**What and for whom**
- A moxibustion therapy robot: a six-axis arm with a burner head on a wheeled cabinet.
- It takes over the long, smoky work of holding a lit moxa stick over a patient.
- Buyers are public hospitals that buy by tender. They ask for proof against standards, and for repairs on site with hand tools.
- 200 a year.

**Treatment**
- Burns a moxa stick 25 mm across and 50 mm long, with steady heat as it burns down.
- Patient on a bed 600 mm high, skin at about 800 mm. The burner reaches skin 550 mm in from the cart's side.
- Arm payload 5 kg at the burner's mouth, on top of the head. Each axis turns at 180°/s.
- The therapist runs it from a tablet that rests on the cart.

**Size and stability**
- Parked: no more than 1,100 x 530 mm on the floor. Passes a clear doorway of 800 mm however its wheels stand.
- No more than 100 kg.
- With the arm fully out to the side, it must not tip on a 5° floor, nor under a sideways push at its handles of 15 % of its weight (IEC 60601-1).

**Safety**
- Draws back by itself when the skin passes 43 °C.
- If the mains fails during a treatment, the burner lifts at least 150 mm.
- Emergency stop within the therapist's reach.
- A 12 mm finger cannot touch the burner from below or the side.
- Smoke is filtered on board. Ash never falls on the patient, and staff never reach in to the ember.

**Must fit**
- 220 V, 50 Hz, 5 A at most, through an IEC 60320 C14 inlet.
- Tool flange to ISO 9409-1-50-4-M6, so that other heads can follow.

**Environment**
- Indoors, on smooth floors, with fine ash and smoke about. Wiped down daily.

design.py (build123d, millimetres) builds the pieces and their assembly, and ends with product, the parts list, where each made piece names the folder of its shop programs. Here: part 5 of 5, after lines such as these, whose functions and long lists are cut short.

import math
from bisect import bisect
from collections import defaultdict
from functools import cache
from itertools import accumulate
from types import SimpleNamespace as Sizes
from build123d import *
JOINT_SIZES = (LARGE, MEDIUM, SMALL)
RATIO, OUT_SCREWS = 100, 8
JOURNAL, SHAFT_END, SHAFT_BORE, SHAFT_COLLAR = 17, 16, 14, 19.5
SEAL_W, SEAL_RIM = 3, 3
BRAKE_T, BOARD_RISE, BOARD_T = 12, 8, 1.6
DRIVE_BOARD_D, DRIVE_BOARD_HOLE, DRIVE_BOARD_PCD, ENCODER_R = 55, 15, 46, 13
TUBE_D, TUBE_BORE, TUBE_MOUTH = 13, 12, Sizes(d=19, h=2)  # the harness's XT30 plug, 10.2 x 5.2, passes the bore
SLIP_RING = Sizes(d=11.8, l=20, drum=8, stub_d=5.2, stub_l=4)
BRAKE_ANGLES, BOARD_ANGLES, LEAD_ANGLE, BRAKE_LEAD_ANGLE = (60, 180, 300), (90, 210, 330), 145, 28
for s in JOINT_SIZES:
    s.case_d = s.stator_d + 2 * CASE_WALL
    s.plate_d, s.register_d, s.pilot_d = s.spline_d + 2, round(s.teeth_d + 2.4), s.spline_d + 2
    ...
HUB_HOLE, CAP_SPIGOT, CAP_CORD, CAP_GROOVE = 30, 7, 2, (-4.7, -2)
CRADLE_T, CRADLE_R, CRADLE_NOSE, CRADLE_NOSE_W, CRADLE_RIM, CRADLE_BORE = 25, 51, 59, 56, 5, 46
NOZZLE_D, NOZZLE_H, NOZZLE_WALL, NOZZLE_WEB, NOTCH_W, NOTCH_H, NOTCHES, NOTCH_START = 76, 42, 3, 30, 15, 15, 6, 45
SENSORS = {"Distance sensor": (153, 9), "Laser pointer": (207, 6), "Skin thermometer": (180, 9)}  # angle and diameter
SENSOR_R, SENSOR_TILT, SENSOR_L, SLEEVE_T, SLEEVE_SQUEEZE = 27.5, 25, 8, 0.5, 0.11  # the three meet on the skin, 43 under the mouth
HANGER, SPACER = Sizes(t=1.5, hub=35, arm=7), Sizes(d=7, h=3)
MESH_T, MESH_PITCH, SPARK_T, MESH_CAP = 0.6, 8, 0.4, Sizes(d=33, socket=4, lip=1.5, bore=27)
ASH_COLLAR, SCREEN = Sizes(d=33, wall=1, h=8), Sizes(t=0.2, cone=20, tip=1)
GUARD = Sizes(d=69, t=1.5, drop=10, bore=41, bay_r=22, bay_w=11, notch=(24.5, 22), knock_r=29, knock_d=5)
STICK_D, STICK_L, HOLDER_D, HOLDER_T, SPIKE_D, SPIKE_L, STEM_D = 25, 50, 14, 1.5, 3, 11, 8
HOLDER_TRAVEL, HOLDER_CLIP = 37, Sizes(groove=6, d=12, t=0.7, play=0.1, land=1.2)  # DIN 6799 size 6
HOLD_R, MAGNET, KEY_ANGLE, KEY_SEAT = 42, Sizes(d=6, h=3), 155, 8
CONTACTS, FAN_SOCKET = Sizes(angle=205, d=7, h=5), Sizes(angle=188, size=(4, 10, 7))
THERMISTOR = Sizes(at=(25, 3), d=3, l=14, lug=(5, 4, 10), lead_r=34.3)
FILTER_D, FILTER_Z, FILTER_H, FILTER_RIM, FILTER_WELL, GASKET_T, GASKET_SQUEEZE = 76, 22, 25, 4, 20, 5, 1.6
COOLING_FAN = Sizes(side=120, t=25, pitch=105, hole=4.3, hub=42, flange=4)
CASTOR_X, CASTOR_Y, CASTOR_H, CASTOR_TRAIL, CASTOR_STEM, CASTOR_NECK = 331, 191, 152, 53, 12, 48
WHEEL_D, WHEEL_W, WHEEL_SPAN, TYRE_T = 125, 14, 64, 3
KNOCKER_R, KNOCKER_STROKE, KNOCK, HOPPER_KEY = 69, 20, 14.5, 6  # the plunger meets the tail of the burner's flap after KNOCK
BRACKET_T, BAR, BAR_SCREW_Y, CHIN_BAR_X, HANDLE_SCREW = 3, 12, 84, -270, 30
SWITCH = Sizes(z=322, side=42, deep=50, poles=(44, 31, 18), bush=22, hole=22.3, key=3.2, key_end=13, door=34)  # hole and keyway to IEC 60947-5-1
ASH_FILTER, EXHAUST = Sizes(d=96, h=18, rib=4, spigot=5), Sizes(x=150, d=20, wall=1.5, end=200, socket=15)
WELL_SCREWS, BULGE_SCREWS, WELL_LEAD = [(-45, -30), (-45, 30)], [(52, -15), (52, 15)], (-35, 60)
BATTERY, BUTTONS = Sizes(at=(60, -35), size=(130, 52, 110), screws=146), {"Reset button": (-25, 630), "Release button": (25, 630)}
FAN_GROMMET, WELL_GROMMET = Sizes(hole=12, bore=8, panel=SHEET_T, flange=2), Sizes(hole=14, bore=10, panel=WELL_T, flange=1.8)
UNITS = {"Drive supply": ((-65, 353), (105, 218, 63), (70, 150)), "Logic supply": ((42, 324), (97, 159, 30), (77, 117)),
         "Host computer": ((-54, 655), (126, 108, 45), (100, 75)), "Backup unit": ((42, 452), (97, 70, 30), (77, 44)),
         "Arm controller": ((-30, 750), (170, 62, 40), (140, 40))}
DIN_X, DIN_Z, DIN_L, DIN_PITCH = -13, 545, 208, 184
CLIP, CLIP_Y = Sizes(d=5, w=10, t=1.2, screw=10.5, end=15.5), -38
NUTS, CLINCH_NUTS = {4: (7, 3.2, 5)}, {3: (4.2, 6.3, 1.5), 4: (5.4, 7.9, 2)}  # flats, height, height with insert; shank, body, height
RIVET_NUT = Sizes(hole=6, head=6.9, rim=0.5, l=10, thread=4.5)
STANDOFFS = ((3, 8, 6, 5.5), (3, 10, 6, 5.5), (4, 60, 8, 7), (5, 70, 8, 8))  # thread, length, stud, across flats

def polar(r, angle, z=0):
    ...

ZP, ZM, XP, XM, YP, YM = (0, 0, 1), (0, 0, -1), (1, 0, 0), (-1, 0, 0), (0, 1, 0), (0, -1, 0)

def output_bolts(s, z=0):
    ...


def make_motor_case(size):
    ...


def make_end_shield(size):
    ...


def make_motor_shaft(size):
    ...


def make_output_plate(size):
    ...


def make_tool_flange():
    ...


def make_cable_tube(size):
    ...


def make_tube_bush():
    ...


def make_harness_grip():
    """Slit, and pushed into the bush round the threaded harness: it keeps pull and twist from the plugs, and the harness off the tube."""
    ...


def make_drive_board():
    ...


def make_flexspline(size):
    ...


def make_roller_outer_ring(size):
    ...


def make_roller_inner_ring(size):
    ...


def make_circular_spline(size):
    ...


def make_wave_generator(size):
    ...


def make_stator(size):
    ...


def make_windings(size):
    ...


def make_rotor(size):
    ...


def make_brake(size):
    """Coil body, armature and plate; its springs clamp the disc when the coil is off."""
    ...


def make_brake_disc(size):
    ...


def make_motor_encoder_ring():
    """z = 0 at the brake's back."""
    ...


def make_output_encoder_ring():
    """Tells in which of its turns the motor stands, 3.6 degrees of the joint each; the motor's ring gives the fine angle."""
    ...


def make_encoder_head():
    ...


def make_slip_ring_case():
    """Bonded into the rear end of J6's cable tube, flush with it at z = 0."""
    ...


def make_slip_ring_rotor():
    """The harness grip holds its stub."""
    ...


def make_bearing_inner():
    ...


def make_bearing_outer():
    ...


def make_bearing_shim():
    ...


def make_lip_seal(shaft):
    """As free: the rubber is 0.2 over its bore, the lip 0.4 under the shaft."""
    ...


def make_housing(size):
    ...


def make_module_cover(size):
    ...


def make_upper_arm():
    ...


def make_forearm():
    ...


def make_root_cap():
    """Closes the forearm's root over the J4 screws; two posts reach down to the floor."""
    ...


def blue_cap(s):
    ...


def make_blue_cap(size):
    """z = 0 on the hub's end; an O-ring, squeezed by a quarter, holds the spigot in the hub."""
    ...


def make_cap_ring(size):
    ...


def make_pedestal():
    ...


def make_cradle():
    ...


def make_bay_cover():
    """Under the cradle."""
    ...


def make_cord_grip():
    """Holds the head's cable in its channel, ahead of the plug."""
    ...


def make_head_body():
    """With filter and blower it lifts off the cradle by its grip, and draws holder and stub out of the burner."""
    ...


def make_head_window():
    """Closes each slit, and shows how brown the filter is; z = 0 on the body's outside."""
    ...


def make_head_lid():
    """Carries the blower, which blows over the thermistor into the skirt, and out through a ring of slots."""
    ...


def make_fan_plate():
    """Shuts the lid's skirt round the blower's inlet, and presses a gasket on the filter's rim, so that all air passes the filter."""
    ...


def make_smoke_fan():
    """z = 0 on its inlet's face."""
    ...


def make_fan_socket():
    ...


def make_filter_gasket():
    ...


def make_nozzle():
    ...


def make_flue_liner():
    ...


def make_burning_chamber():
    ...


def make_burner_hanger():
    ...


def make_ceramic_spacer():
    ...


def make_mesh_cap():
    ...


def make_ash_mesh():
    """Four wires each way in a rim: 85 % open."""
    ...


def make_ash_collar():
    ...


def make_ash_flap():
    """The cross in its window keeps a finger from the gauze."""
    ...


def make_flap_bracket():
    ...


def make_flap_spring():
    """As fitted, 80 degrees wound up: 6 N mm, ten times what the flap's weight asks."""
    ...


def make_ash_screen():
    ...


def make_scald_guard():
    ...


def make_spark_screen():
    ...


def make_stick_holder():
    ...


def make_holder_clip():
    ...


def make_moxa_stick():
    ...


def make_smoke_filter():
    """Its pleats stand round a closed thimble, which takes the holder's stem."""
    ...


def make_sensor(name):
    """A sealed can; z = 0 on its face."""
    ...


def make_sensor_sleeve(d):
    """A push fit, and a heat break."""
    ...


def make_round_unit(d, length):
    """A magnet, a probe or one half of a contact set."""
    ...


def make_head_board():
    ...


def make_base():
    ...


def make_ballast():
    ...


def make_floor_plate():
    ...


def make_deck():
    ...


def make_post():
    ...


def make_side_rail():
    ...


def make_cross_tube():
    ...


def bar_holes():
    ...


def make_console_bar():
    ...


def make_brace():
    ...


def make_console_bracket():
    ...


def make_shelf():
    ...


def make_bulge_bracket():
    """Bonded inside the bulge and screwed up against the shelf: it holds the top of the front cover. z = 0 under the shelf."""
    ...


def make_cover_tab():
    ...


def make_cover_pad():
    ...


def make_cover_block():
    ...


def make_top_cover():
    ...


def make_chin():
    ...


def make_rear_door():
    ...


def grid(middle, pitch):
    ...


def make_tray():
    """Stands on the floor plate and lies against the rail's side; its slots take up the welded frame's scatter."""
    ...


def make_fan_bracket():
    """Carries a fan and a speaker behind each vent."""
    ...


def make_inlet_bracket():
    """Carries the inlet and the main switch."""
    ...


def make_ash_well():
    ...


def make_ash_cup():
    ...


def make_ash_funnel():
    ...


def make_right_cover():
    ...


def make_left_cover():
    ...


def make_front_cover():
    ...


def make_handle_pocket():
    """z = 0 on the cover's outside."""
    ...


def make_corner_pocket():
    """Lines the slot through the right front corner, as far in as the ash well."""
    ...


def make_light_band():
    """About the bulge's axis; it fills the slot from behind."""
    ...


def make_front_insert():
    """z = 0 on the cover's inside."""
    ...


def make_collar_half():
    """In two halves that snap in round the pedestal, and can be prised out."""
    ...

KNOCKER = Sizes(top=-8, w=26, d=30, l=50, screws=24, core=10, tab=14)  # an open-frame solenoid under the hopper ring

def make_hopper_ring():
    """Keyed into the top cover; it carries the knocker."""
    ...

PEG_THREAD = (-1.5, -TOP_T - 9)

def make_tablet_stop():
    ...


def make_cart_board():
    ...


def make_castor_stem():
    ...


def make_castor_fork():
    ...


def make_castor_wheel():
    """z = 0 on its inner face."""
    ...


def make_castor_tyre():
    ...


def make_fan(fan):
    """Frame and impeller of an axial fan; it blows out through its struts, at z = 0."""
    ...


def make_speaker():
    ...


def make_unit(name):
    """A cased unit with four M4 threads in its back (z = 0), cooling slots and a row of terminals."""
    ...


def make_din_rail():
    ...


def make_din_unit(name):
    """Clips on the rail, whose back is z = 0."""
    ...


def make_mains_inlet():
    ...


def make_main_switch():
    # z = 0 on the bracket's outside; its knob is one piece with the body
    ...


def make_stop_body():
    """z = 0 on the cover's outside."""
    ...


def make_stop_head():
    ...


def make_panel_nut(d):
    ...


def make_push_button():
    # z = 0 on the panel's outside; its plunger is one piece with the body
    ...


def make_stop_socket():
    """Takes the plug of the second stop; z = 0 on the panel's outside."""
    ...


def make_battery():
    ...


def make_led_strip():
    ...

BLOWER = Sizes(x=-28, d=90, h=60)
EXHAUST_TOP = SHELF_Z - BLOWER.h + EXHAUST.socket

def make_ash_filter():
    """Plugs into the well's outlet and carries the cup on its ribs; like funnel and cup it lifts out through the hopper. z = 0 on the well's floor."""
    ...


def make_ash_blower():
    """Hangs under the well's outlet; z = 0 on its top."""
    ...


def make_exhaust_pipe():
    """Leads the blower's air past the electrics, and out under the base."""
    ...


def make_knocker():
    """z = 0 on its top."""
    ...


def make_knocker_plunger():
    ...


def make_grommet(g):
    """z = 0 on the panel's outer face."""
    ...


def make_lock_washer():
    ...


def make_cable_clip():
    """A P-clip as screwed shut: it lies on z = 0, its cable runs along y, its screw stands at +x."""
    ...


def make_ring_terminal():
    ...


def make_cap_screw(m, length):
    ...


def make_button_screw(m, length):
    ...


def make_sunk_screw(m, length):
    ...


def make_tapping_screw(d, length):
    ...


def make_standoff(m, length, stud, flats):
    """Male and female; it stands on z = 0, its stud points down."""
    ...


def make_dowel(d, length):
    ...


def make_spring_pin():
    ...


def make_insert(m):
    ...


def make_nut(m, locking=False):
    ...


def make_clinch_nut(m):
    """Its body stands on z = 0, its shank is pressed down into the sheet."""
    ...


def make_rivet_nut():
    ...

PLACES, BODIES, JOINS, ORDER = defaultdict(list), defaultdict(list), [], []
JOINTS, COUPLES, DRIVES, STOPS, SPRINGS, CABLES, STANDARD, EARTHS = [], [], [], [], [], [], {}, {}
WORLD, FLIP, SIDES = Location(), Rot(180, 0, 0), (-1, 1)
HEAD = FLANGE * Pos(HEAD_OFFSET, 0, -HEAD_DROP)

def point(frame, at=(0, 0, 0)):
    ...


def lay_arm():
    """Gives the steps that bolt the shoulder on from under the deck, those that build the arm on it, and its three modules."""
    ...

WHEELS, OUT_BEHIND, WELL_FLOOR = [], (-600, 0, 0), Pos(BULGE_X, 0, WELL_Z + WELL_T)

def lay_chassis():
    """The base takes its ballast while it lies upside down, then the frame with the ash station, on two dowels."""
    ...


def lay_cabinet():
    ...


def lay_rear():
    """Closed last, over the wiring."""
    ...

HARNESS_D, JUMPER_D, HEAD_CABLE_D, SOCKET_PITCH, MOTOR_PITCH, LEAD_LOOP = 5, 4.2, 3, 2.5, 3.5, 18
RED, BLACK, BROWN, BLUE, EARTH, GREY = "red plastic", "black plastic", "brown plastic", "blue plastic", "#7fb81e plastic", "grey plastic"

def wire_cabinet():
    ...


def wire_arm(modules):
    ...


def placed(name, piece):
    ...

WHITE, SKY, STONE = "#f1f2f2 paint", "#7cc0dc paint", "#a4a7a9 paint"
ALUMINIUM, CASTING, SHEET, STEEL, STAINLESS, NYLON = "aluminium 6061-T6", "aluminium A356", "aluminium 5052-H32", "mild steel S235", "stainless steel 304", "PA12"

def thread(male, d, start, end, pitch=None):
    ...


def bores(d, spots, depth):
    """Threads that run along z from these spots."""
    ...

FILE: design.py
def made_pieces():
    sized = lambda *names: [f"{s.name} {name}" for s in JOINT_SIZES for name in names]
    kinds = [
        (CASTING, STONE, ["Base"]),
        (CASTING, WHITE, ["Upper arm", "Forearm", *sized("housing")]),
        (STEEL, "dark grey paint", ["Ballast", "Floor plate", "Post", "Side rail", "Cross tube", "Deck", "Brace", "Console bracket", "Console bar", "Shelf", "Cover tab"]),
        ("galvanised steel DX51D", "zinc steel", ["Tray", "Fan bracket", "Inlet bracket"]),
        ("ABS V0", "#f1f2f2 plastic", ["Right cover", "Left cover", "Front cover"]),
        ("ABS", "#f1f2f2 plastic", ["Cover pad", "Cover block"]),
        (SHEET, WHITE, ["Top cover", "Chin", "Rear door", "Bay cover"]),
        ("ABS", "#7cc0dc plastic", ["Handle pocket", "Corner pocket"]),
        (NYLON, SKY, ["Collar half", "Head lid"]),
        (NYLON, STONE, ["Front insert", "Hopper ring"]),
        (NYLON, "white plastic", ["Fan plate", "Bulge bracket"]),
        (NYLON, "#c6c9cb paint", ["Head body"]),
        (NYLON, WHITE, ["Root cap", *sized("cover")]),
        ("PC", "#4fb4c4 plastic", ["Light band"]),
        ("resin", "#4f6674 plastic", ["Head window"]),
        ("acetal (POM)", "#7cc0dc plastic", sized("blue cap")),
        ("acetal (POM)", "white plastic", ["Tube bush"]),
        (SHEET, "black anodised aluminium", ["Scald guard"]),
        (ALUMINIUM, WHITE, ["Pedestal", "Cradle", "Nozzle"]),
        (ALUMINIUM, "aluminium", ["Tool flange", "Flue liner", *sized("motor case", "end shield", "output plate")]),
        ("aluminium 1050-H14", "aluminium", ["Ash well"]),
        ("alloy steel 42CrMo4", "steel", sized("motor shaft")),
        (STAINLESS, "stainless steel", ["Ash cup", "Ash funnel", "Tablet stop", "Burning chamber", "Mesh cap", "Stick holder", "Burner hanger", "Ash flap", "Flap bracket", "Ash collar",
                                        *sized("cable tube")]),
        ("FR4", "green plastic", ["Drive board", "Head board", "Cart board"])]
    pieces = {name: {"folder": name.lower().replace(" ", "_"), "material": material, "finish": finish} for material, finish, names in kinds for name in names}
    on_axis = lambda male, d, span: thread(male, d, (0, 0, span[0]), (0, 0, span[1]))
    pieces["Tablet stop"]["threads"] = [on_axis(True, 5, PEG_THREAD)]
    pieces["Console bar"]["threads"] = [thread(False, 5, (0, BAR / 2, h.at[2]), (0, -BAR / 2, h.at[2])) for h in bar_holes()]
    return pieces

def bought_pieces():
    pieces = {}

    def sold(name, as_unit, material, finish, grams, **more):
        pieces[name] = {"bought": as_unit, "material": material, "finish": finish, "grams": round(grams, 1), **more}

    for s in JOINT_SIZES:
        gear = f"strain wave reducer, hollow set {s.gear} with crossed roller bearing, {RATIO} to 1, {s.rated} N m"
        motor = f"frameless torque motor {s.stator_d} x {s.stack}, 48 V, {s.torque} N m"
        brake = f"spring-applied brake {s.brake_nm} N m, 24 V 6 W, {s.brake_d} x {BRAKE_T}"
        for name, share in (("flexspline", 0.12), ("roller outer ring", 0.33), ("roller inner ring", 0.32), ("circular spline", 0.12), ("wave generator", 0.11)):
            sold(f"{s.name} {name}", gear, "steel", "steel", share * s.gear_g)
        pieces[f"{s.name} circular spline"]["threads"] = bores(s.out_m, output_bolts(s, s.gear_l), s.ring + 0.5 - s.gear_l)
        for name, material, share in (("stator", "steel", 0.5), ("windings", "copper", 0.25), ("rotor", "steel", 0.25)):
            sold(f"{s.name} {name}", motor, material, material, share * s.motor_g)
        sold(f"{s.name} brake", brake, "steel", "blackened steel", 0.88 * s.brake_g, threads=bores(3, [polar(DRIVE_BOARD_PCD / 2, a, s.brake_end) for a in BOARD_ANGLES], 7))
        sold(f"{s.name} brake disc", brake, "steel", "steel", 0.12 * s.brake_g)
    sold("Bearing shim", "shim ring 25.8 x 23, from a set of 0.2 to 0.6 in steps of 0.05", "steel", "steel", 0.3)
    sold("Spring pin 3x16", "slotted spring pin 3 x 16 to ISO 8752", "spring steel", "blackened steel", 0.5)
    sold(f"Harness grip {HARNESS_D}", f"slit silicone gland insert for a {TUBE_BORE} bore and a {HARNESS_D} mm cable", "silicone", "grey rubber", 0.4)
    for part, grams in (("case", 4), ("rotor", 2)):
        sold(f"Slip ring {part}", f"capsule slip ring {SLIP_RING.d} x {SLIP_RING.l}, 6 ways of 2 A, gold contacts, with leads", "PBT-GF30", BLACK, grams)
    sold("Motor encoder ring", "magnetic encoder ring 34 x 16, 64 poles", "steel", "blackened steel", 15)
    sold("Output encoder ring", f"absolute magnetic encoder ring 24 x {TUBE_D}", "steel", "blackened steel", 6)
    sold("Encoder head", "two-track magnetic encoder read head, 3.3 V, SPI", "PBT-GF30", "black plastic", 0.4)
    for shaft in (JOURNAL, SHAFT_END):
        sold(f"Lip seal {shaft}", f"rotary shaft lip seal {shaft} x {shaft + 2 * SEAL_RIM} x {SEAL_W}, NBR", "rubber NBR", "black rubber", 1)
    castor = f"twin-wheel medical castor {WHEEL_D}, M{CASTOR_STEM} x 18, with brake and adjustable direction lock, 100 kg"
    sold("Castor stem", castor, "steel", "zinc steel", 190, threads=[thread(True, CASTOR_STEM, (0, 0, 0), (0, 0, 18))])
    sold("Castor fork", castor, "PA6", "#e9ebec plastic", 330)
    sold("Castor wheel", castor, "PA6", "#f1f2f2 plastic", 120)
    sold("Castor tyre", castor, "TPU", "#55585b rubber", 20)
    stop = "emergency stop button 16 mm, 28 mm head, twist release, 2 NC"
    sold("Stop button", stop, "PA6", "#3a3c3e plastic", 16, threads=[thread(True, 16, (0, 0, 0), (0, 0, -12), 1)])
    sold("Stop button head", stop, "PA6", "#c0182a plastic", 6)
    sold("Stop button nut", "panel nut M16 x 1", "brass", "nickel", 4, threads=[thread(False, 16, (0, 0, 0), (0, 0, -4), 1)])
    for name in BUTTONS:
        sold(name, "momentary push button 16 mm, 1 NO, 36 V 2 A", "PA6", "#3a3c3e plastic", 10, threads=[thread(True, 16, (0, 0, 0), (0, 0, -12), 1)])
    sold("Stop socket", "panel socket M16 x 1, 5 poles, 36 V 1 A", "PA6", BLACK, 12, threads=[thread(True, 16, (0, 0, 0), (0, 0, -12), 1)])
    solenoid = f"push solenoid 24 V 12 W, frame {KNOCKER.l} x {KNOCKER.d} x {KNOCKER.w}, stroke {KNOCKER_STROKE}, 3 to 10 N"
    sold("Knocker", solenoid, "steel", "zinc steel", 170, threads=[thread(False, 3, (0, KNOCKER.d / 2, z), (0, KNOCKER.d / 2 - 4, z)) for z in (-KNOCKER.l / 2 + way * KNOCKER.screws / 2 for way in SIDES)])
    sold("Knocker plunger", solenoid, "steel", "steel", 18)
    for name, as_unit, grams in (("Drive supply", "enclosed power supply 220 V to 48 V 1000 W", 1530), ("Logic supply", "enclosed power supply 220 V to 24 V 150 W", 480),
                                 ("Host computer", "fanless host computer with wireless network, 24 V 25 W", 650),
                                 ("Backup unit", "DC UPS 24 V 10 A with charger, buffer timer, low-voltage cut-off, signal port and a second output behind a 100 V diode", 300),
                                 ("Arm controller", "six-axis motion controller with CAN bus, 24 V 10 W", 420)):
        sold(name, as_unit, "aluminium", "aluminium", grams, threads=bores(4, [(x, y, 0) for x, y in grid((0, 0), UNITS[name][2])], 6))
    sold("Battery", "sealed lead battery module 24 V 1.3 Ah with a 15 A fuse, cased", "steel", "dark grey paint", 1700)
    contactor = "rail contactor 60 V DC 25 A with mirror contact, coil 24 V"
    for name, as_unit, finish, grams in (("Drive contactor", contactor, GREY, 250), ("Second contactor", contactor, GREY, 250),
                                         ("Safety relay", "two-channel rail safety relay 24 V, PL e, with two instant safety contacts, a signal contact and monitored reset", "yellow plastic", 180),
                                         ("Brake chopper", "rail brake chopper with resistor, 54 V 100 W", BLACK, 220),
                                         ("Terminal block", "pluggable rail terminal block, 10 ways, 20 A, with fuse ways of 15 A, 4 A and 2 x 1 A, and two keyed plugs", GREY, 140)):
        sold(name, as_unit, "PA6 V0", finish, grams)
    sold("Mounting rail", f"top-hat rail 35 x 7.5 x {DIN_L}, EN 60715", "steel", "zinc steel", 68)
    sold("Mains inlet", "IEC appliance inlet with medical line filter and two 6.3 A fuses, C14, 250 V, screwed", "PA6 V0", BLACK, 70)
    sold("Main switch", f"rotary cam switch, off and on, 3 poles in chambers of their own, 690 V 20 A, {SWITCH.bush} mm bush", "PA6 V0", BLACK, 95,
         threads=[thread(True, SWITCH.bush, (0, 0, 0), (0, 0, 7), 1)])
    sold("Main switch nut", f"panel nut M{SWITCH.bush} x 1", "brass", "nickel", 5, threads=[thread(False, SWITCH.bush, (0, 0, 0), (0, 0, -4), 1)])
    sold("Earth terminal", "ring terminal M4 for the protective earth", "copper", "tin", 0.6)
    sold("Lock washer", "spring lock washer M4, DIN 127 B, 4.1 x 7.6 x 0.9", "steel", "zinc steel", 0.2)
    sold("Rivet nut", "blind rivet nut M4, reduced head, sheet 0.5-3, steel", "steel", "zinc steel", 1.1,
         threads=bores(4, [(0, 0, RIVET_NUT.thread - RIVET_NUT.l)], -RIVET_NUT.thread))
    sold("Cable clip", f"nylon P-clip {CLIP.d} mm, {CLIP.w} wide, M4, black", "PA6", BLACK, 0.6)
    sold("Filter gasket", f"self-adhesive silicone foam gasket {FILTER_D} x {FILTER_D - 2 * FILTER_RIM} x {GASKET_T}", "foam", "dark grey foam", 1)
    sold("Cord grip", f"slit silicone cable holder for {HEAD_CABLE_D} mm, self-adhesive", "silicone", "grey rubber", 0.3)
    for d in {d for _, d in SENSORS.values()}:
        sold(f"Sensor sleeve {d}", f"silicone sleeve for a can of {d}, {SENSOR_L} long", "silicone", "grey rubber", 0.2)
    sold("Ceramic spacer", f"steatite spacer {SPACER.d} x 3.2 x {SPACER.h}", "ceramic", "white plastic", 0.3)
    sold("Flap spring", "torsion spring, stainless wire 0.5, 5 outside, 10 coils, 0.073 N mm a degree", "stainless spring steel 301", "stainless steel", 0.2, flexible=True)
    sold("Flap pin", "stainless parallel pin 3 x 12, A2", STAINLESS, "stainless steel", 0.7)
    sold("Contact pins", "round spring-pin connector 7 mm, 5 poles, 36 V 1 A", "PBT-GF30", BLACK, 0.5)
    sold("Contact pads", "round target connector 7 mm for spring pins, 5 poles, 36 V 1 A", "PBT-GF30", BLACK, 0.5)
    sold("Fan socket", "keyed wire-to-wire connector, 5 poles, 1 mm pitch, 1 A", "PA6", "white plastic", 0.3)
    sold("Flue thermistor", "thermistor probe NTC 100k, 3 x 14, 300 C", STAINLESS, "stainless steel", 0.5)
    for g in (FAN_GROMMET, WELL_GROMMET):
        sold(f"Grommet {g.hole}", f"rubber grommet {g.hole} x {g.bore}, {g.panel} mm panel", "rubber", "black rubber", 0.075 * g.hole)
    sold("Cooling fan", "axial fan 120 x 25, 24 V 3 W", "PBT-GF30", BLACK, 140)
    sold("Smoke fan", "radial blower 50 x 15 with tacho, 24 V 3.6 W, 350 Pa, 2.6 l/s", "PBT-GF30", BLACK, 30)  # 1.3 l/s through the filter: 40 W warm it by 26 K
    sold("Speaker", "speaker 52 mm, 8 ohm 3 W", "steel", BLACK, 65)
    sold("Light strip", "red and blue LED strip 24 V 3 W, self-adhesive", "silicone", "white plastic", 4)
    sold("Ash filter", f"pleated filter cartridge {ASH_FILTER.d} x {ASH_FILTER.h} with spigot", "PP", GREY, 45)
    sold("Ash blower", "radial blower 24 V 10 W, 20 mm outlet, two brass threads", "PBT-GF30", GREY, 200, threads=bores(4, [(x - BLOWER.x, y, 0) for x, y in WELL_SCREWS], -8))
    sold("Exhaust pipe", f"rigid PVC pipe {EXHAUST.d} x {EXHAUST.wall}, {EXHAUST_TOP - EXHAUST.end} long", "PVC", GREY, 66)
    sold("Smoke filter", f"pleated ring smoke filter with activated carbon, {FILTER_D} x {FILTER_H}", "felt", "dark grey felt", 40)
    sold("Ash mesh", f"welded stainless mesh disc 29.8 with rim, {MESH_T} wire at {MESH_PITCH} mm pitch", STAINLESS, "stainless steel", 1)
    sold("Ash screen", f"stainless gauze cone strainer {SCREEN.cone} with a brim of {ASH_COLLAR.d}, 0.4 openings, 69 % open", STAINLESS, "stainless steel", 0.3)
    sold("Spark screen", f"woven stainless gauze ring {FILTER_D} x {FILTER_WELL}, 0.3 openings", STAINLESS, "stainless steel", 4)
    sold("Moxa stick", f"moxa stick {STICK_D} x {STICK_L}", "cork", "#b79a62 plastic", 12)
    sold("Distance sensor", "time-of-flight distance sensor 3.3 V, 9 mm can, 25 degree field", "aluminium", BLACK, 2)
    sold("Laser pointer", "laser module 650 nm 1 mW, 3.3 V, 6 mm can", "brass", "brass", 2)
    sold("Skin thermometer", "infrared thermometer 3.3 V, 9 mm can, 12 degree field, gradient compensated", "steel", "nickel", 2)
    for m, length, stud, flats in STANDOFFS:
        metal, finish = ("steel", "blackened steel") if length == GUARD.drop else ("brass", "brass")
        sold(f"Standoff {m}x{length}", f"{finish} hexagon pillar M{m}, {length} long, with a stud of {stud}", metal, finish, 0.0065 * flats ** 2 * length,
             threads=[thread(True, m, (0, 0, 0), (0, 0, -stud)), thread(False, m, (0, 0, length), (0, 0, length - min(length - 2, 2.5 * m)))])
    standard = {"Bearing inner ring": "BEARING 6803", "Bearing outer ring": "BEARING 6803", "Magnet": "MAGNET 6x3", "Holder clip": f"DIN6799 {HOLDER_CLIP.groove}",
                "Dowel 3x12": "ISO2338 3x12", "Dowel 6x10": "ISO2338 6x10", "Dowel 6x16": "ISO2338 6x16", "Nut 4": "ISO4032 M4", "Lock nut 4": "ISO10511 M4",
                **{f"Insert {m}x6": f"INSERT M{m}x6" for m in (3, 4)}, **{f"Clinch nut {m}": f"CLINCH M{m}" for m in CLINCH_NUTS},
                **{f"{s.name} cap ring": f"ORING {blue_cap(s).groove:g}x{CAP_CORD}" for s in JOINT_SIZES}}
    return {**pieces, **{name: {"bought": size} for name, size in standard.items()}, **STANDARD}


if __name__ == "__main__":
    chassis_steps, cabinet_steps = lay_chassis(), lay_cabinet()
    shoulder_steps, arm_steps, modules = lay_arm()
    ORDER.extend(chassis_steps + shoulder_steps + cabinet_steps + arm_steps + lay_rear())
    wire_cabinet()
    wire_arm(modules)

    assembly = Compound(children=[
        *placed("Base", make_base()),  # Base
        *placed("Ballast", make_ballast()),  # Ballast
        *placed("Floor plate", make_floor_plate()),  # Floor plate
        *placed("Post", make_post()),  # Post
        *placed("Side rail", make_side_rail()),  # Side rail
        *placed("Cross tube", make_cross_tube()),  # Cross tube
        *placed("Deck", make_deck()),  # Deck
        *placed("Brace", make_brace()),  # Brace
        *placed("Console bracket", make_console_bracket()),  # Console bracket
        *placed("Console bar", make_console_bar()),  # Console bar
        *placed("Shelf", make_shelf()),  # Shelf
        *placed("Tray", make_tray()),  # Tray
        *placed("Fan bracket", make_fan_bracket()),  # Fan bracket
        *placed("Inlet bracket", make_inlet_bracket()),  # Inlet bracket
        *placed("Right cover", make_right_cover()),  # Right cover
        *placed("Left cover", make_left_cover()),  # Left cover
        *placed("Front cover", make_front_cover()),  # Front cover
        *placed("Top cover", make_top_cover()),  # Top cover
        *placed("Chin", make_chin()),  # Chin
        *placed("Rear door", make_rear_door()),  # Rear door
        *placed("Cover pad", make_cover_pad()),  # Cover pad
        *placed("Cover tab", make_cover_tab()),  # Cover tab
        *placed("Bulge bracket", make_bulge_bracket()),  # Bulge bracket
        *placed("Cover block", make_cover_block()),  # Cover block
        *placed("Handle pocket", make_handle_pocket()),  # Handle pocket
        *placed("Corner pocket", make_corner_pocket()),  # Corner pocket
        *placed("Light band", make_light_band()),  # Light band
        *placed("Front insert", make_front_insert()),  # Front insert
        *placed("Collar half", make_collar_half()),  # Collar half
        *placed("Tablet stop", make_tablet_stop()),  # Tablet stop
        *placed("Hopper ring", make_hopper_ring()),  # Hopper ring
        *placed("Ash well", make_ash_well()),  # Ash well
        *placed("Ash cup", make_ash_cup()),  # Ash cup
        *placed("Ash funnel", make_ash_funnel()),  # Ash funnel
        *placed("Cart board", make_cart_board()),  # Cart board
        *placed("Pedestal", make_pedestal()),  # Pedestal
        *placed("Upper arm", make_upper_arm()),  # Upper arm
        *placed("Forearm", make_forearm()),  # Forearm
        *placed("Root cap", make_root_cap()),  # Root cap
        *placed("Tool flange", make_tool_flange()),  # Tool flange
        *placed("Drive board", make_drive_board()),  # Drive board
        *placed("Cradle", make_cradle()),  # Cradle
        *placed("Bay cover", make_bay_cover()),  # Bay cover
        *placed("Head body", make_head_body()),  # Head body
        *placed("Head window", make_head_window()),  # Head window
        *placed("Head lid", make_head_lid()),  # Head lid
        *placed("Nozzle", make_nozzle()),  # Nozzle
        *placed("Burning chamber", make_burning_chamber()),  # Burning chamber
        *placed("Mesh cap", make_mesh_cap()),  # Mesh cap
        *placed("Stick holder", make_stick_holder()),  # Stick holder
        *placed("Head board", make_head_board()),  # Head board
        *placed("Burner hanger", make_burner_hanger()),  # Burner hanger
        *placed("Ash flap", make_ash_flap()),  # Ash flap
        *placed("Flap bracket", make_flap_bracket()),  # Flap bracket
        *placed("Ash collar", make_ash_collar()),  # Ash collar
        *placed("Scald guard", make_scald_guard()),  # Scald guard
        *placed("Flue liner", make_flue_liner()),  # Flue liner
        *placed("Fan plate", make_fan_plate()),  # Fan plate
        *placed("Tube bush", make_tube_bush()),  # Tube bush
        *placed("Large housing", make_housing("Large")),  # Large housing
        *placed("Medium housing", make_housing("Medium")),  # Medium housing
        *placed("Small housing", make_housing("Small")),  # Small housing
        *placed("Large cover", make_module_cover("Large")),  # Large cover
        *placed("Medium cover", make_module_cover("Medium")),  # Medium cover
        *placed("Small cover", make_module_cover("Small")),  # Small cover
        *placed("Large blue cap", make_blue_cap("Large")),  # Large blue cap
        *placed("Medium blue cap", make_blue_cap("Medium")),  # Medium blue cap
        *placed("Small blue cap", make_blue_cap("Small")),  # Small blue cap
        *placed("Large cap ring", make_cap_ring("Large")),  # Large cap ring
        *placed("Medium cap ring", make_cap_ring("Medium")),  # Medium cap ring
        *placed("Small cap ring", make_cap_ring("Small")),  # Small cap ring
        *placed("Large motor case", make_motor_case("Large")),  # Large motor case
        *placed("Medium motor case", make_motor_case("Medium")),  # Medium motor case
        *placed("Small motor case", make_motor_case("Small")),  # Small motor case
        *placed("Large end shield", make_end_shield("Large")),  # Large end shield
        *placed("Medium end shield", make_end_shield("Medium")),  # Medium end shield
        *placed("Small end shield", make_end_shield("Small")),  # Small end shield
        *placed("Large motor shaft", make_motor_shaft("Large")),  # Large motor shaft
        *placed("Medium motor shaft", make_motor_shaft("Medium")),  # Medium motor shaft
        *placed("Small motor shaft", make_motor_shaft("Small")),  # Small motor shaft
        *placed("Large output plate", make_output_plate("Large")),  # Large output plate
        *placed("Medium output plate", make_output_plate("Medium")),  # Medium output plate
        *placed("Small output plate", make_output_plate("Small")),  # Small output plate
        *placed("Large cable tube", make_cable_tube("Large")),  # Large cable tube
        *placed("Medium cable tube", make_cable_tube("Medium")),  # Medium cable tube
        *placed("Small cable tube", make_cable_tube("Small")),  # Small cable tube
        *placed("Large stator", make_stator("Large")),  # Large stator
        *placed("Medium stator", make_stator("Medium")),  # Medium stator
        *placed("Small stator", make_stator("Small")),  # Small stator
        *placed("Large windings", make_windings("Large")),  # Large windings
        *placed("Medium windings", make_windings("Medium")),  # Medium windings
        *placed("Small windings", make_windings("Small")),  # Small windings
        *placed("Large rotor", make_rotor("Large")),  # Large rotor
        *placed("Medium rotor", make_rotor("Medium")),  # Medium rotor
        *placed("Small rotor", make_rotor("Small")),  # Small rotor
        *placed("Large flexspline", make_flexspline("Large")),  # Large flexspline
        *placed("Medium flexspline", make_flexspline("Medium")),  # Medium flexspline
        *placed("Small flexspline", make_flexspline("Small")),  # Small flexspline
        *placed("Large roller outer ring", make_roller_outer_ring("Large")),  # Large roller outer ring
        *placed("Medium roller outer ring", make_roller_outer_ring("Medium")),  # Medium roller outer ring
        *placed("Small roller outer ring", make_roller_outer_ring("Small")),  # Small roller outer ring
        *placed("Large roller inner ring", make_roller_inner_ring("Large")),  # Large roller inner ring
        *placed("Medium roller inner ring", make_roller_inner_ring("Medium")),  # Medium roller inner ring
        *placed("Small roller inner ring", make_roller_inner_ring("Small")),  # Small roller inner ring
        *placed("Large circular spline", make_circular_spline("Large")),  # Large circular spline
        *placed("Medium circular spline", make_circular_spline("Medium")),  # Medium circular spline
        *placed("Small circular spline", make_circular_spline("Small")),  # Small circular spline
        *placed("Large wave generator", make_wave_generator("Large")),  # Large wave generator
        *placed("Medium wave generator", make_wave_generator("Medium")),  # Medium wave generator
        *placed("Small wave generator", make_wave_generator("Small")),  # Small wave generator
        *placed("Large brake", make_brake("Large")),  # Large brake
        *placed("Medium brake", make_brake("Medium")),  # Medium brake
        *placed("Small brake", make_brake("Small")),  # Small brake
        *placed("Large brake disc", make_brake_disc("Large")),  # Large brake disc
        *placed("Medium brake disc", make_brake_disc("Medium")),  # Medium brake disc
        *placed("Small brake disc", make_brake_disc("Small")),  # Small brake disc
        *placed("Motor encoder ring", make_motor_encoder_ring()),  # Motor encoder ring
        *placed("Output encoder ring", make_output_encoder_ring()),  # Output encoder ring
        *placed("Encoder head", make_encoder_head()),  # Encoder head
        *placed("Castor stem", make_castor_stem()),  # Castor stem
        *placed("Castor fork", make_castor_fork()),  # Castor fork
        *placed("Castor wheel", make_castor_wheel()),  # Castor wheel
        *placed("Castor tyre", make_castor_tyre()),  # Castor tyre
        *placed("Speaker", make_speaker()),  # Speaker
        *placed("Mains inlet", make_mains_inlet()),  # Mains inlet
        *placed("Ash filter", make_ash_filter()),  # Ash filter
        *placed("Ash blower", make_ash_blower()),  # Ash blower
        *placed("Exhaust pipe", make_exhaust_pipe()),  # Exhaust pipe
        *placed("Knocker", make_knocker()),  # Knocker
        *placed("Knocker plunger", make_knocker_plunger()),  # Knocker plunger
        *placed("Ash mesh", make_ash_mesh()),  # Ash mesh
        *placed("Moxa stick", make_moxa_stick()),  # Moxa stick
        *placed("Smoke filter", make_smoke_filter()),  # Smoke filter
        *placed("Filter gasket", make_filter_gasket()),  # Filter gasket
        *placed("Ash screen", make_ash_screen()),  # Ash screen
        *placed("Spark screen", make_spark_screen()),  # Spark screen
        *placed("Flap spring", make_flap_spring()),  # Flap spring
        *placed("Flap pin", make_dowel(3, 12)),  # Flap pin
        *placed("Ceramic spacer", make_ceramic_spacer()),  # Ceramic spacer
        *placed("Holder clip", make_holder_clip()),  # Holder clip
        *placed("Magnet", make_round_unit(MAGNET.d, MAGNET.h)),  # Magnet
        *placed("Contact pins", make_round_unit(CONTACTS.d, CONTACTS.h)),  # Contact pins
        *placed("Contact pads", make_round_unit(CONTACTS.d, CONTACTS.h)),  # Contact pads
        *placed("Flue thermistor", make_round_unit(THERMISTOR.d, THERMISTOR.l)),  # Flue thermistor
        *placed("Fan socket", make_fan_socket()),  # Fan socket
        *placed("Sensor sleeve 9", make_sensor_sleeve(9)),  # Sensor sleeve 9
        *placed("Sensor sleeve 6", make_sensor_sleeve(6)),  # Sensor sleeve 6
        *placed("Cord grip", make_cord_grip()),  # Cord grip
        *placed("Harness grip 5", make_harness_grip()),  # Harness grip 5
        *placed("Slip ring case", make_slip_ring_case()),  # Slip ring case
        *placed("Slip ring rotor", make_slip_ring_rotor()),  # Slip ring rotor
        *placed("Bearing shim", make_bearing_shim()),  # Bearing shim
        *placed("Cable clip", make_cable_clip()),  # Cable clip
        *placed("Rivet nut", make_rivet_nut()),  # Rivet nut
        *placed("Bearing inner ring", make_bearing_inner()),  # Bearing inner ring
        *placed("Bearing outer ring", make_bearing_outer()),  # Bearing outer ring
        *placed("Lip seal 17", make_lip_seal(JOURNAL)),  # Lip seal 17
        *placed("Lip seal 16", make_lip_seal(SHAFT_END)),  # Lip seal 16
        *placed("Cooling fan", make_fan(COOLING_FAN)),  # Cooling fan
        *placed("Smoke fan", make_smoke_fan()),  # Smoke fan
        *placed("Mounting rail", make_din_rail()),  # Mounting rail
        *placed("Stop button", make_stop_body()),  # Stop button
        *placed("Stop button head", make_stop_head()),  # Stop button head
        *placed("Stop button nut", make_panel_nut(16)),  # Stop button nut
        *placed("Main switch", make_main_switch()),  # Main switch
        *placed("Main switch nut", make_panel_nut(SWITCH.bush)),  # Main switch nut
        *placed("Light strip", make_led_strip()),  # Light strip
        *placed("Earth terminal", make_ring_terminal()),  # Earth terminal
        *placed("Lock washer", make_lock_washer()),  # Lock washer
        *placed("Grommet 12", make_grommet(FAN_GROMMET)),  # Grommet 12
        *placed("Grommet 14", make_grommet(WELL_GROMMET)),  # Grommet 14
        *placed("Standoff 3x8", make_standoff(*STANDOFFS[0])),  # Standoff 3x8
        *placed("Standoff 3x10", make_standoff(*STANDOFFS[1])),  # Standoff 3x10
        *placed("Standoff 4x60", make_standoff(*STANDOFFS[2])),  # Standoff 4x60
        *placed("Standoff 5x70", make_standoff(*STANDOFFS[3])),  # Standoff 5x70
        *placed("Spring pin 3x16", make_spring_pin()),  # Spring pin 3x16
        *placed("Dowel 3x12", make_dowel(3, 12)),  # Dowel 3x12
        *placed("Dowel 6x10", make_dowel(6, 10)),  # Dowel 6x10
        *placed("Dowel 6x16", make_dowel(6, 16)),  # Dowel 6x16
        *placed("Insert 3x6", make_insert(3)),  # Insert 3x6
        *placed("Insert 4x6", make_insert(4)),  # Insert 4x6
        *placed("Nut 4", make_nut(4)),  # Nut 4
        *placed("Lock nut 4", make_nut(4, locking=True)),  # Lock nut 4
        *placed("Clinch nut 3", make_clinch_nut(3)),  # Clinch nut 3
        *placed("Clinch nut 4", make_clinch_nut(4)),  # Clinch nut 4
        *placed("Distance sensor", make_sensor("Distance sensor")),  # Distance sensor
        *placed("Laser pointer", make_sensor("Laser pointer")),  # Laser pointer
        *placed("Skin thermometer", make_sensor("Skin thermometer")),  # Skin thermometer
        *placed("Drive supply", make_unit("Drive supply")),  # Drive supply
        *placed("Logic supply", make_unit("Logic supply")),  # Logic supply
        *placed("Host computer", make_unit("Host computer")),  # Host computer
        *placed("Arm controller", make_unit("Arm controller")),  # Arm controller
        *placed("Backup unit", make_unit("Backup unit")),  # Backup unit
        *placed("Battery", make_battery()),  # Battery
        *placed("Reset button", make_push_button()),  # Reset button
        *placed("Release button", make_push_button()),  # Release button
        *placed("Stop socket", make_stop_socket()),  # Stop socket
        *placed("Drive contactor", make_din_unit("Drive contactor")),  # Drive contactor
        *placed("Second contactor", make_din_unit("Second contactor")),  # Second contactor
        *placed("Safety relay", make_din_unit("Safety relay")),  # Safety relay
        *placed("Brake chopper", make_din_unit("Brake chopper")),  # Brake chopper
        *placed("Terminal block", make_din_unit("Terminal block")),  # Terminal block
        *placed("Button screw 3x6", make_button_screw(3, 6)),  # Button screw 3x6
        *placed("Button screw 3x8", make_button_screw(3, 8)),  # Button screw 3x8
        *placed("Button screw 4x6", make_button_screw(4, 6)),  # Button screw 4x6
        *placed("Button screw 4x8", make_button_screw(4, 8)),  # Button screw 4x8
        *placed("Button screw 4x10", make_button_screw(4, 10)),  # Button screw 4x10
        *placed("Button screw 4x12", make_button_screw(4, 12)),  # Button screw 4x12
        *placed("Button screw 5x10", make_button_screw(5, 10)),  # Button screw 5x10
        *placed("Cap screw 3x6", make_cap_screw(3, 6)),  # Cap screw 3x6
        *placed("Cap screw 3x8", make_cap_screw(3, 8)),  # Cap screw 3x8
        *placed("Cap screw 3x10", make_cap_screw(3, 10)),  # Cap screw 3x10
        *placed("Cap screw 3x12", make_cap_screw(3, 12)),  # Cap screw 3x12
        *placed("Cap screw 3x16", make_cap_screw(3, 16)),  # Cap screw 3x16
        *placed("Cap screw 3x25", make_cap_screw(3, 25)),  # Cap screw 3x25
        *placed("Cap screw 3x30", make_cap_screw(3, 30)),  # Cap screw 3x30
        *placed("Cap screw 4x8", make_cap_screw(4, 8)),  # Cap screw 4x8
        *placed("Cap screw 4x16", make_cap_screw(4, 16)),  # Cap screw 4x16
        *placed("Cap screw 4x35", make_cap_screw(4, 35)),  # Cap screw 4x35
        *placed("Cap screw 5x16", make_cap_screw(5, 16)),  # Cap screw 5x16
        *placed("Cap screw 5x20", make_cap_screw(5, 20)),  # Cap screw 5x20
        *placed("Cap screw 8x25", make_cap_screw(8, 25)),  # Cap screw 8x25
        *placed("Cap screw 8x40", make_cap_screw(8, 40)),  # Cap screw 8x40
        *placed("Sunk screw 3x8", make_sunk_screw(3, 8)),  # Sunk screw 3x8
        *placed("Sunk screw 4x10", make_sunk_screw(4, 10)),  # Sunk screw 4x10
        *placed("Sunk screw 4x25", make_sunk_screw(4, 25)),  # Sunk screw 4x25
        *placed("Sunk screw 6x14", make_sunk_screw(6, 14)),  # Sunk screw 6x14
        *placed("Tapping screw 3.5x13", make_tapping_screw(3.5, 13)),  # Tapping screw 3.5x13
    ])

    def pose(seconds, *angles):
        return {"move": {f"J{k}": angle for k, angle in enumerate(angles, 1)}, "seconds": seconds}

    hover, dip = (-83, 16, 7, 0, -20, -218), (-83, 22, 6, 0, -25, -218)
    circling = [(-75, 21, 1, 13, -14, -236), (-80, 13, 21, 7, -41, -227), (-90, 17, 10, -16, -24, -199), (-85, 26, -11, -2, -2, -216)]
    stroking = [(-60, 32, -12, 17, -3, -251), (-115, 22, 5, -21, -17, -174)]
    over_hopper, at_knocker = (-20.85, -32.3, 46.3, 0, -11, -98.6), (-20.85, -16.9, 51.1, 0, -31.2, -98.6)  # the guard's hole lies over the plunger

    product = {
        "name": "Mobile moxibustion robot",
        "yearly": 200,
        "pieces": {**made_pieces(), **bought_pieces()},
        "bodies": dict(BODIES),
        "joins": JOINS,
        "joints": JOINTS,  # the arm's own ranges; within them the controller keeps it clear of the cabinet
        "stops": STOPS,
        "springs": SPRINGS,
        "couples": COUPLES,
        "drives": DRIVES,
        "tools": [{"on": "Nozzle-1", "at": point(HEAD, (0, 0, -CRADLE_T - NOZZLE_H)), "payload_kg": 5}],
        "rolls": {"along": XP, "wheels": WHEELS},

        # Supply rails
        #   220 V, 5 A: filtered and fused inlet -> two poles of the main switch -> both supplies
        #   Battery, 24 V: its 15 A fuse -> the main switch's third pole -> backup unit. Switched off, every rail is dead, the brakes are shut and the battery rests
        #   Earth: inlet -> its own stud on the frame; from the frame a wire each to tray and supplies, rear door, chin and top cover
        #   48 V, 21 A: drive supply -> two contactors in series -> brake chopper -> terminal block, 15 A fuse -> harness, 1.5 mm2 on XT30 plugs (15 A, 30 A peak)
        #   24 V, 6.3 A: logic supply -> backup unit with its battery -> host computer and arm controller; -> terminal block -> safety relay,
        #     through a 4 A fuse the cart board, and through a 1 A fuse the harness's signal plugs: the drive boards' logic and the head. No stop cuts it
        #   If the mains fails while it is switched on, the backup unit tells the host, and its diode holds the 48 V rail at 24 V, ahead of the contactors.
        #     Only if a treatment is running, the arm lifts the burner 200 off the skin at 100 mm/s. The host shuts down, and after 60 s the unit
        #     switches itself off: 2 of the battery's 31 Wh
        #   Brake release, 24 V: hold-to-run button on the rear door -> 1 A fuse -> signal plugs. With the motors dead and their windings shorted,
        #     J1 opens its brake, and J2 and J3 open theirs for as long as a hand lifts the arm
        #   Both 0 V are bridged at the terminal block, where the controller's CAN pair branches to arm and cart board
        # Drivers and inputs
        #   J1 to J6 motors: each on the three-phase bridge of its own drive board, by an MR30 plug (15 A, 30 A peak).
        #     J1 and J2 take 7 A rated and 16 A peak, on 1.3 mm2; the others 9 A at most, on 0.5 mm2.
        #     The arm controller limits what all six draw from the 48 V side to the fuse's 15 A
        #   J1 to J6 brakes: low-side switch on the same board, pulsed down to 24 V, by two wires; fed by diodes from 48 V and release, they close when both are dead
        #   J1 to J6 encoders: read head soldered under the same board; the boards are chained by the harness and a jumper in each module
        #   Distance sensor, skin thermometer, laser pointer, flue thermistor, smoke blower with tacho: a plug each on the head board, which takes
        #     24 V and CAN through J6's slip ring. Skin over 43 C, over 70 C at the blower's outlet or a stalled blower start the retreat
        #   Cooling fans, ash blower, knocker, light strip, speakers: cart board, on CAN from the controller and audio from the host
        #   Stop buttons: the cabinet's, and one on a 5 m lead in the rear door's socket. In both channels to the safety relay their contacts stand in series,
        #     joined by crimped splices, so an empty socket stops the arm too. Stop category 0: either drops both contactors at once, the brakes close, and nothing moves under power;
        #     a signal contact tells the controller. The ember is taken away by hand, with the head's body or by lifting the arm on the release button.
        #     The contactors close again only on the reset button, and if both mirror contacts have shut
        "cables": CABLES,
        "order": ORDER,
        "show": [{"light": True, "seconds": 0.2}, pose(1.5, *hover), *[pose(0.25, *at) for at in (dip, hover, dip, hover)], *[pose(0.3, *at) for at in circling],
                 *[pose(0.7, *at) for at in stroking], pose(0.7, -60, -10, 15, 0, -2, -140), pose(0.6, *over_hopper), pose(0.5, *at_knocker),
                 *[{"move": {"knock": at, "flap": turn}, "seconds": 0.1} for at, turn in (*[(KNOCK, 0), (KNOCKER_STROKE, 56)] * 2, (KNOCK, 0), (0, 0))],
                 pose(0.4, *over_hopper), pose(0.7, 0, 0, 0, 0, 0, 0)],
        "spec": {"volts": 220, "grams": 80000,
                 "hot": {"Ash mesh-1": 500, "Mesh cap-1": 250, "Burning chamber-1": 200, "Ash screen-1": 100, "Burner hanger-1": 100,
                         "Spark screen-1": 60, "Flue liner-1": 60, "Ash flap-1": 50, "Flue thermistor-1": 50},
                 "flows": [{"of": "air", "bar": 0.001, "in": point(HEAD, (-18, 0, -CRADLE_T - 15)), "out": point(HEAD, (-18, 0, FILTER_Z - 5)), "bore": 4}]},  # past the burner to the filter
    }
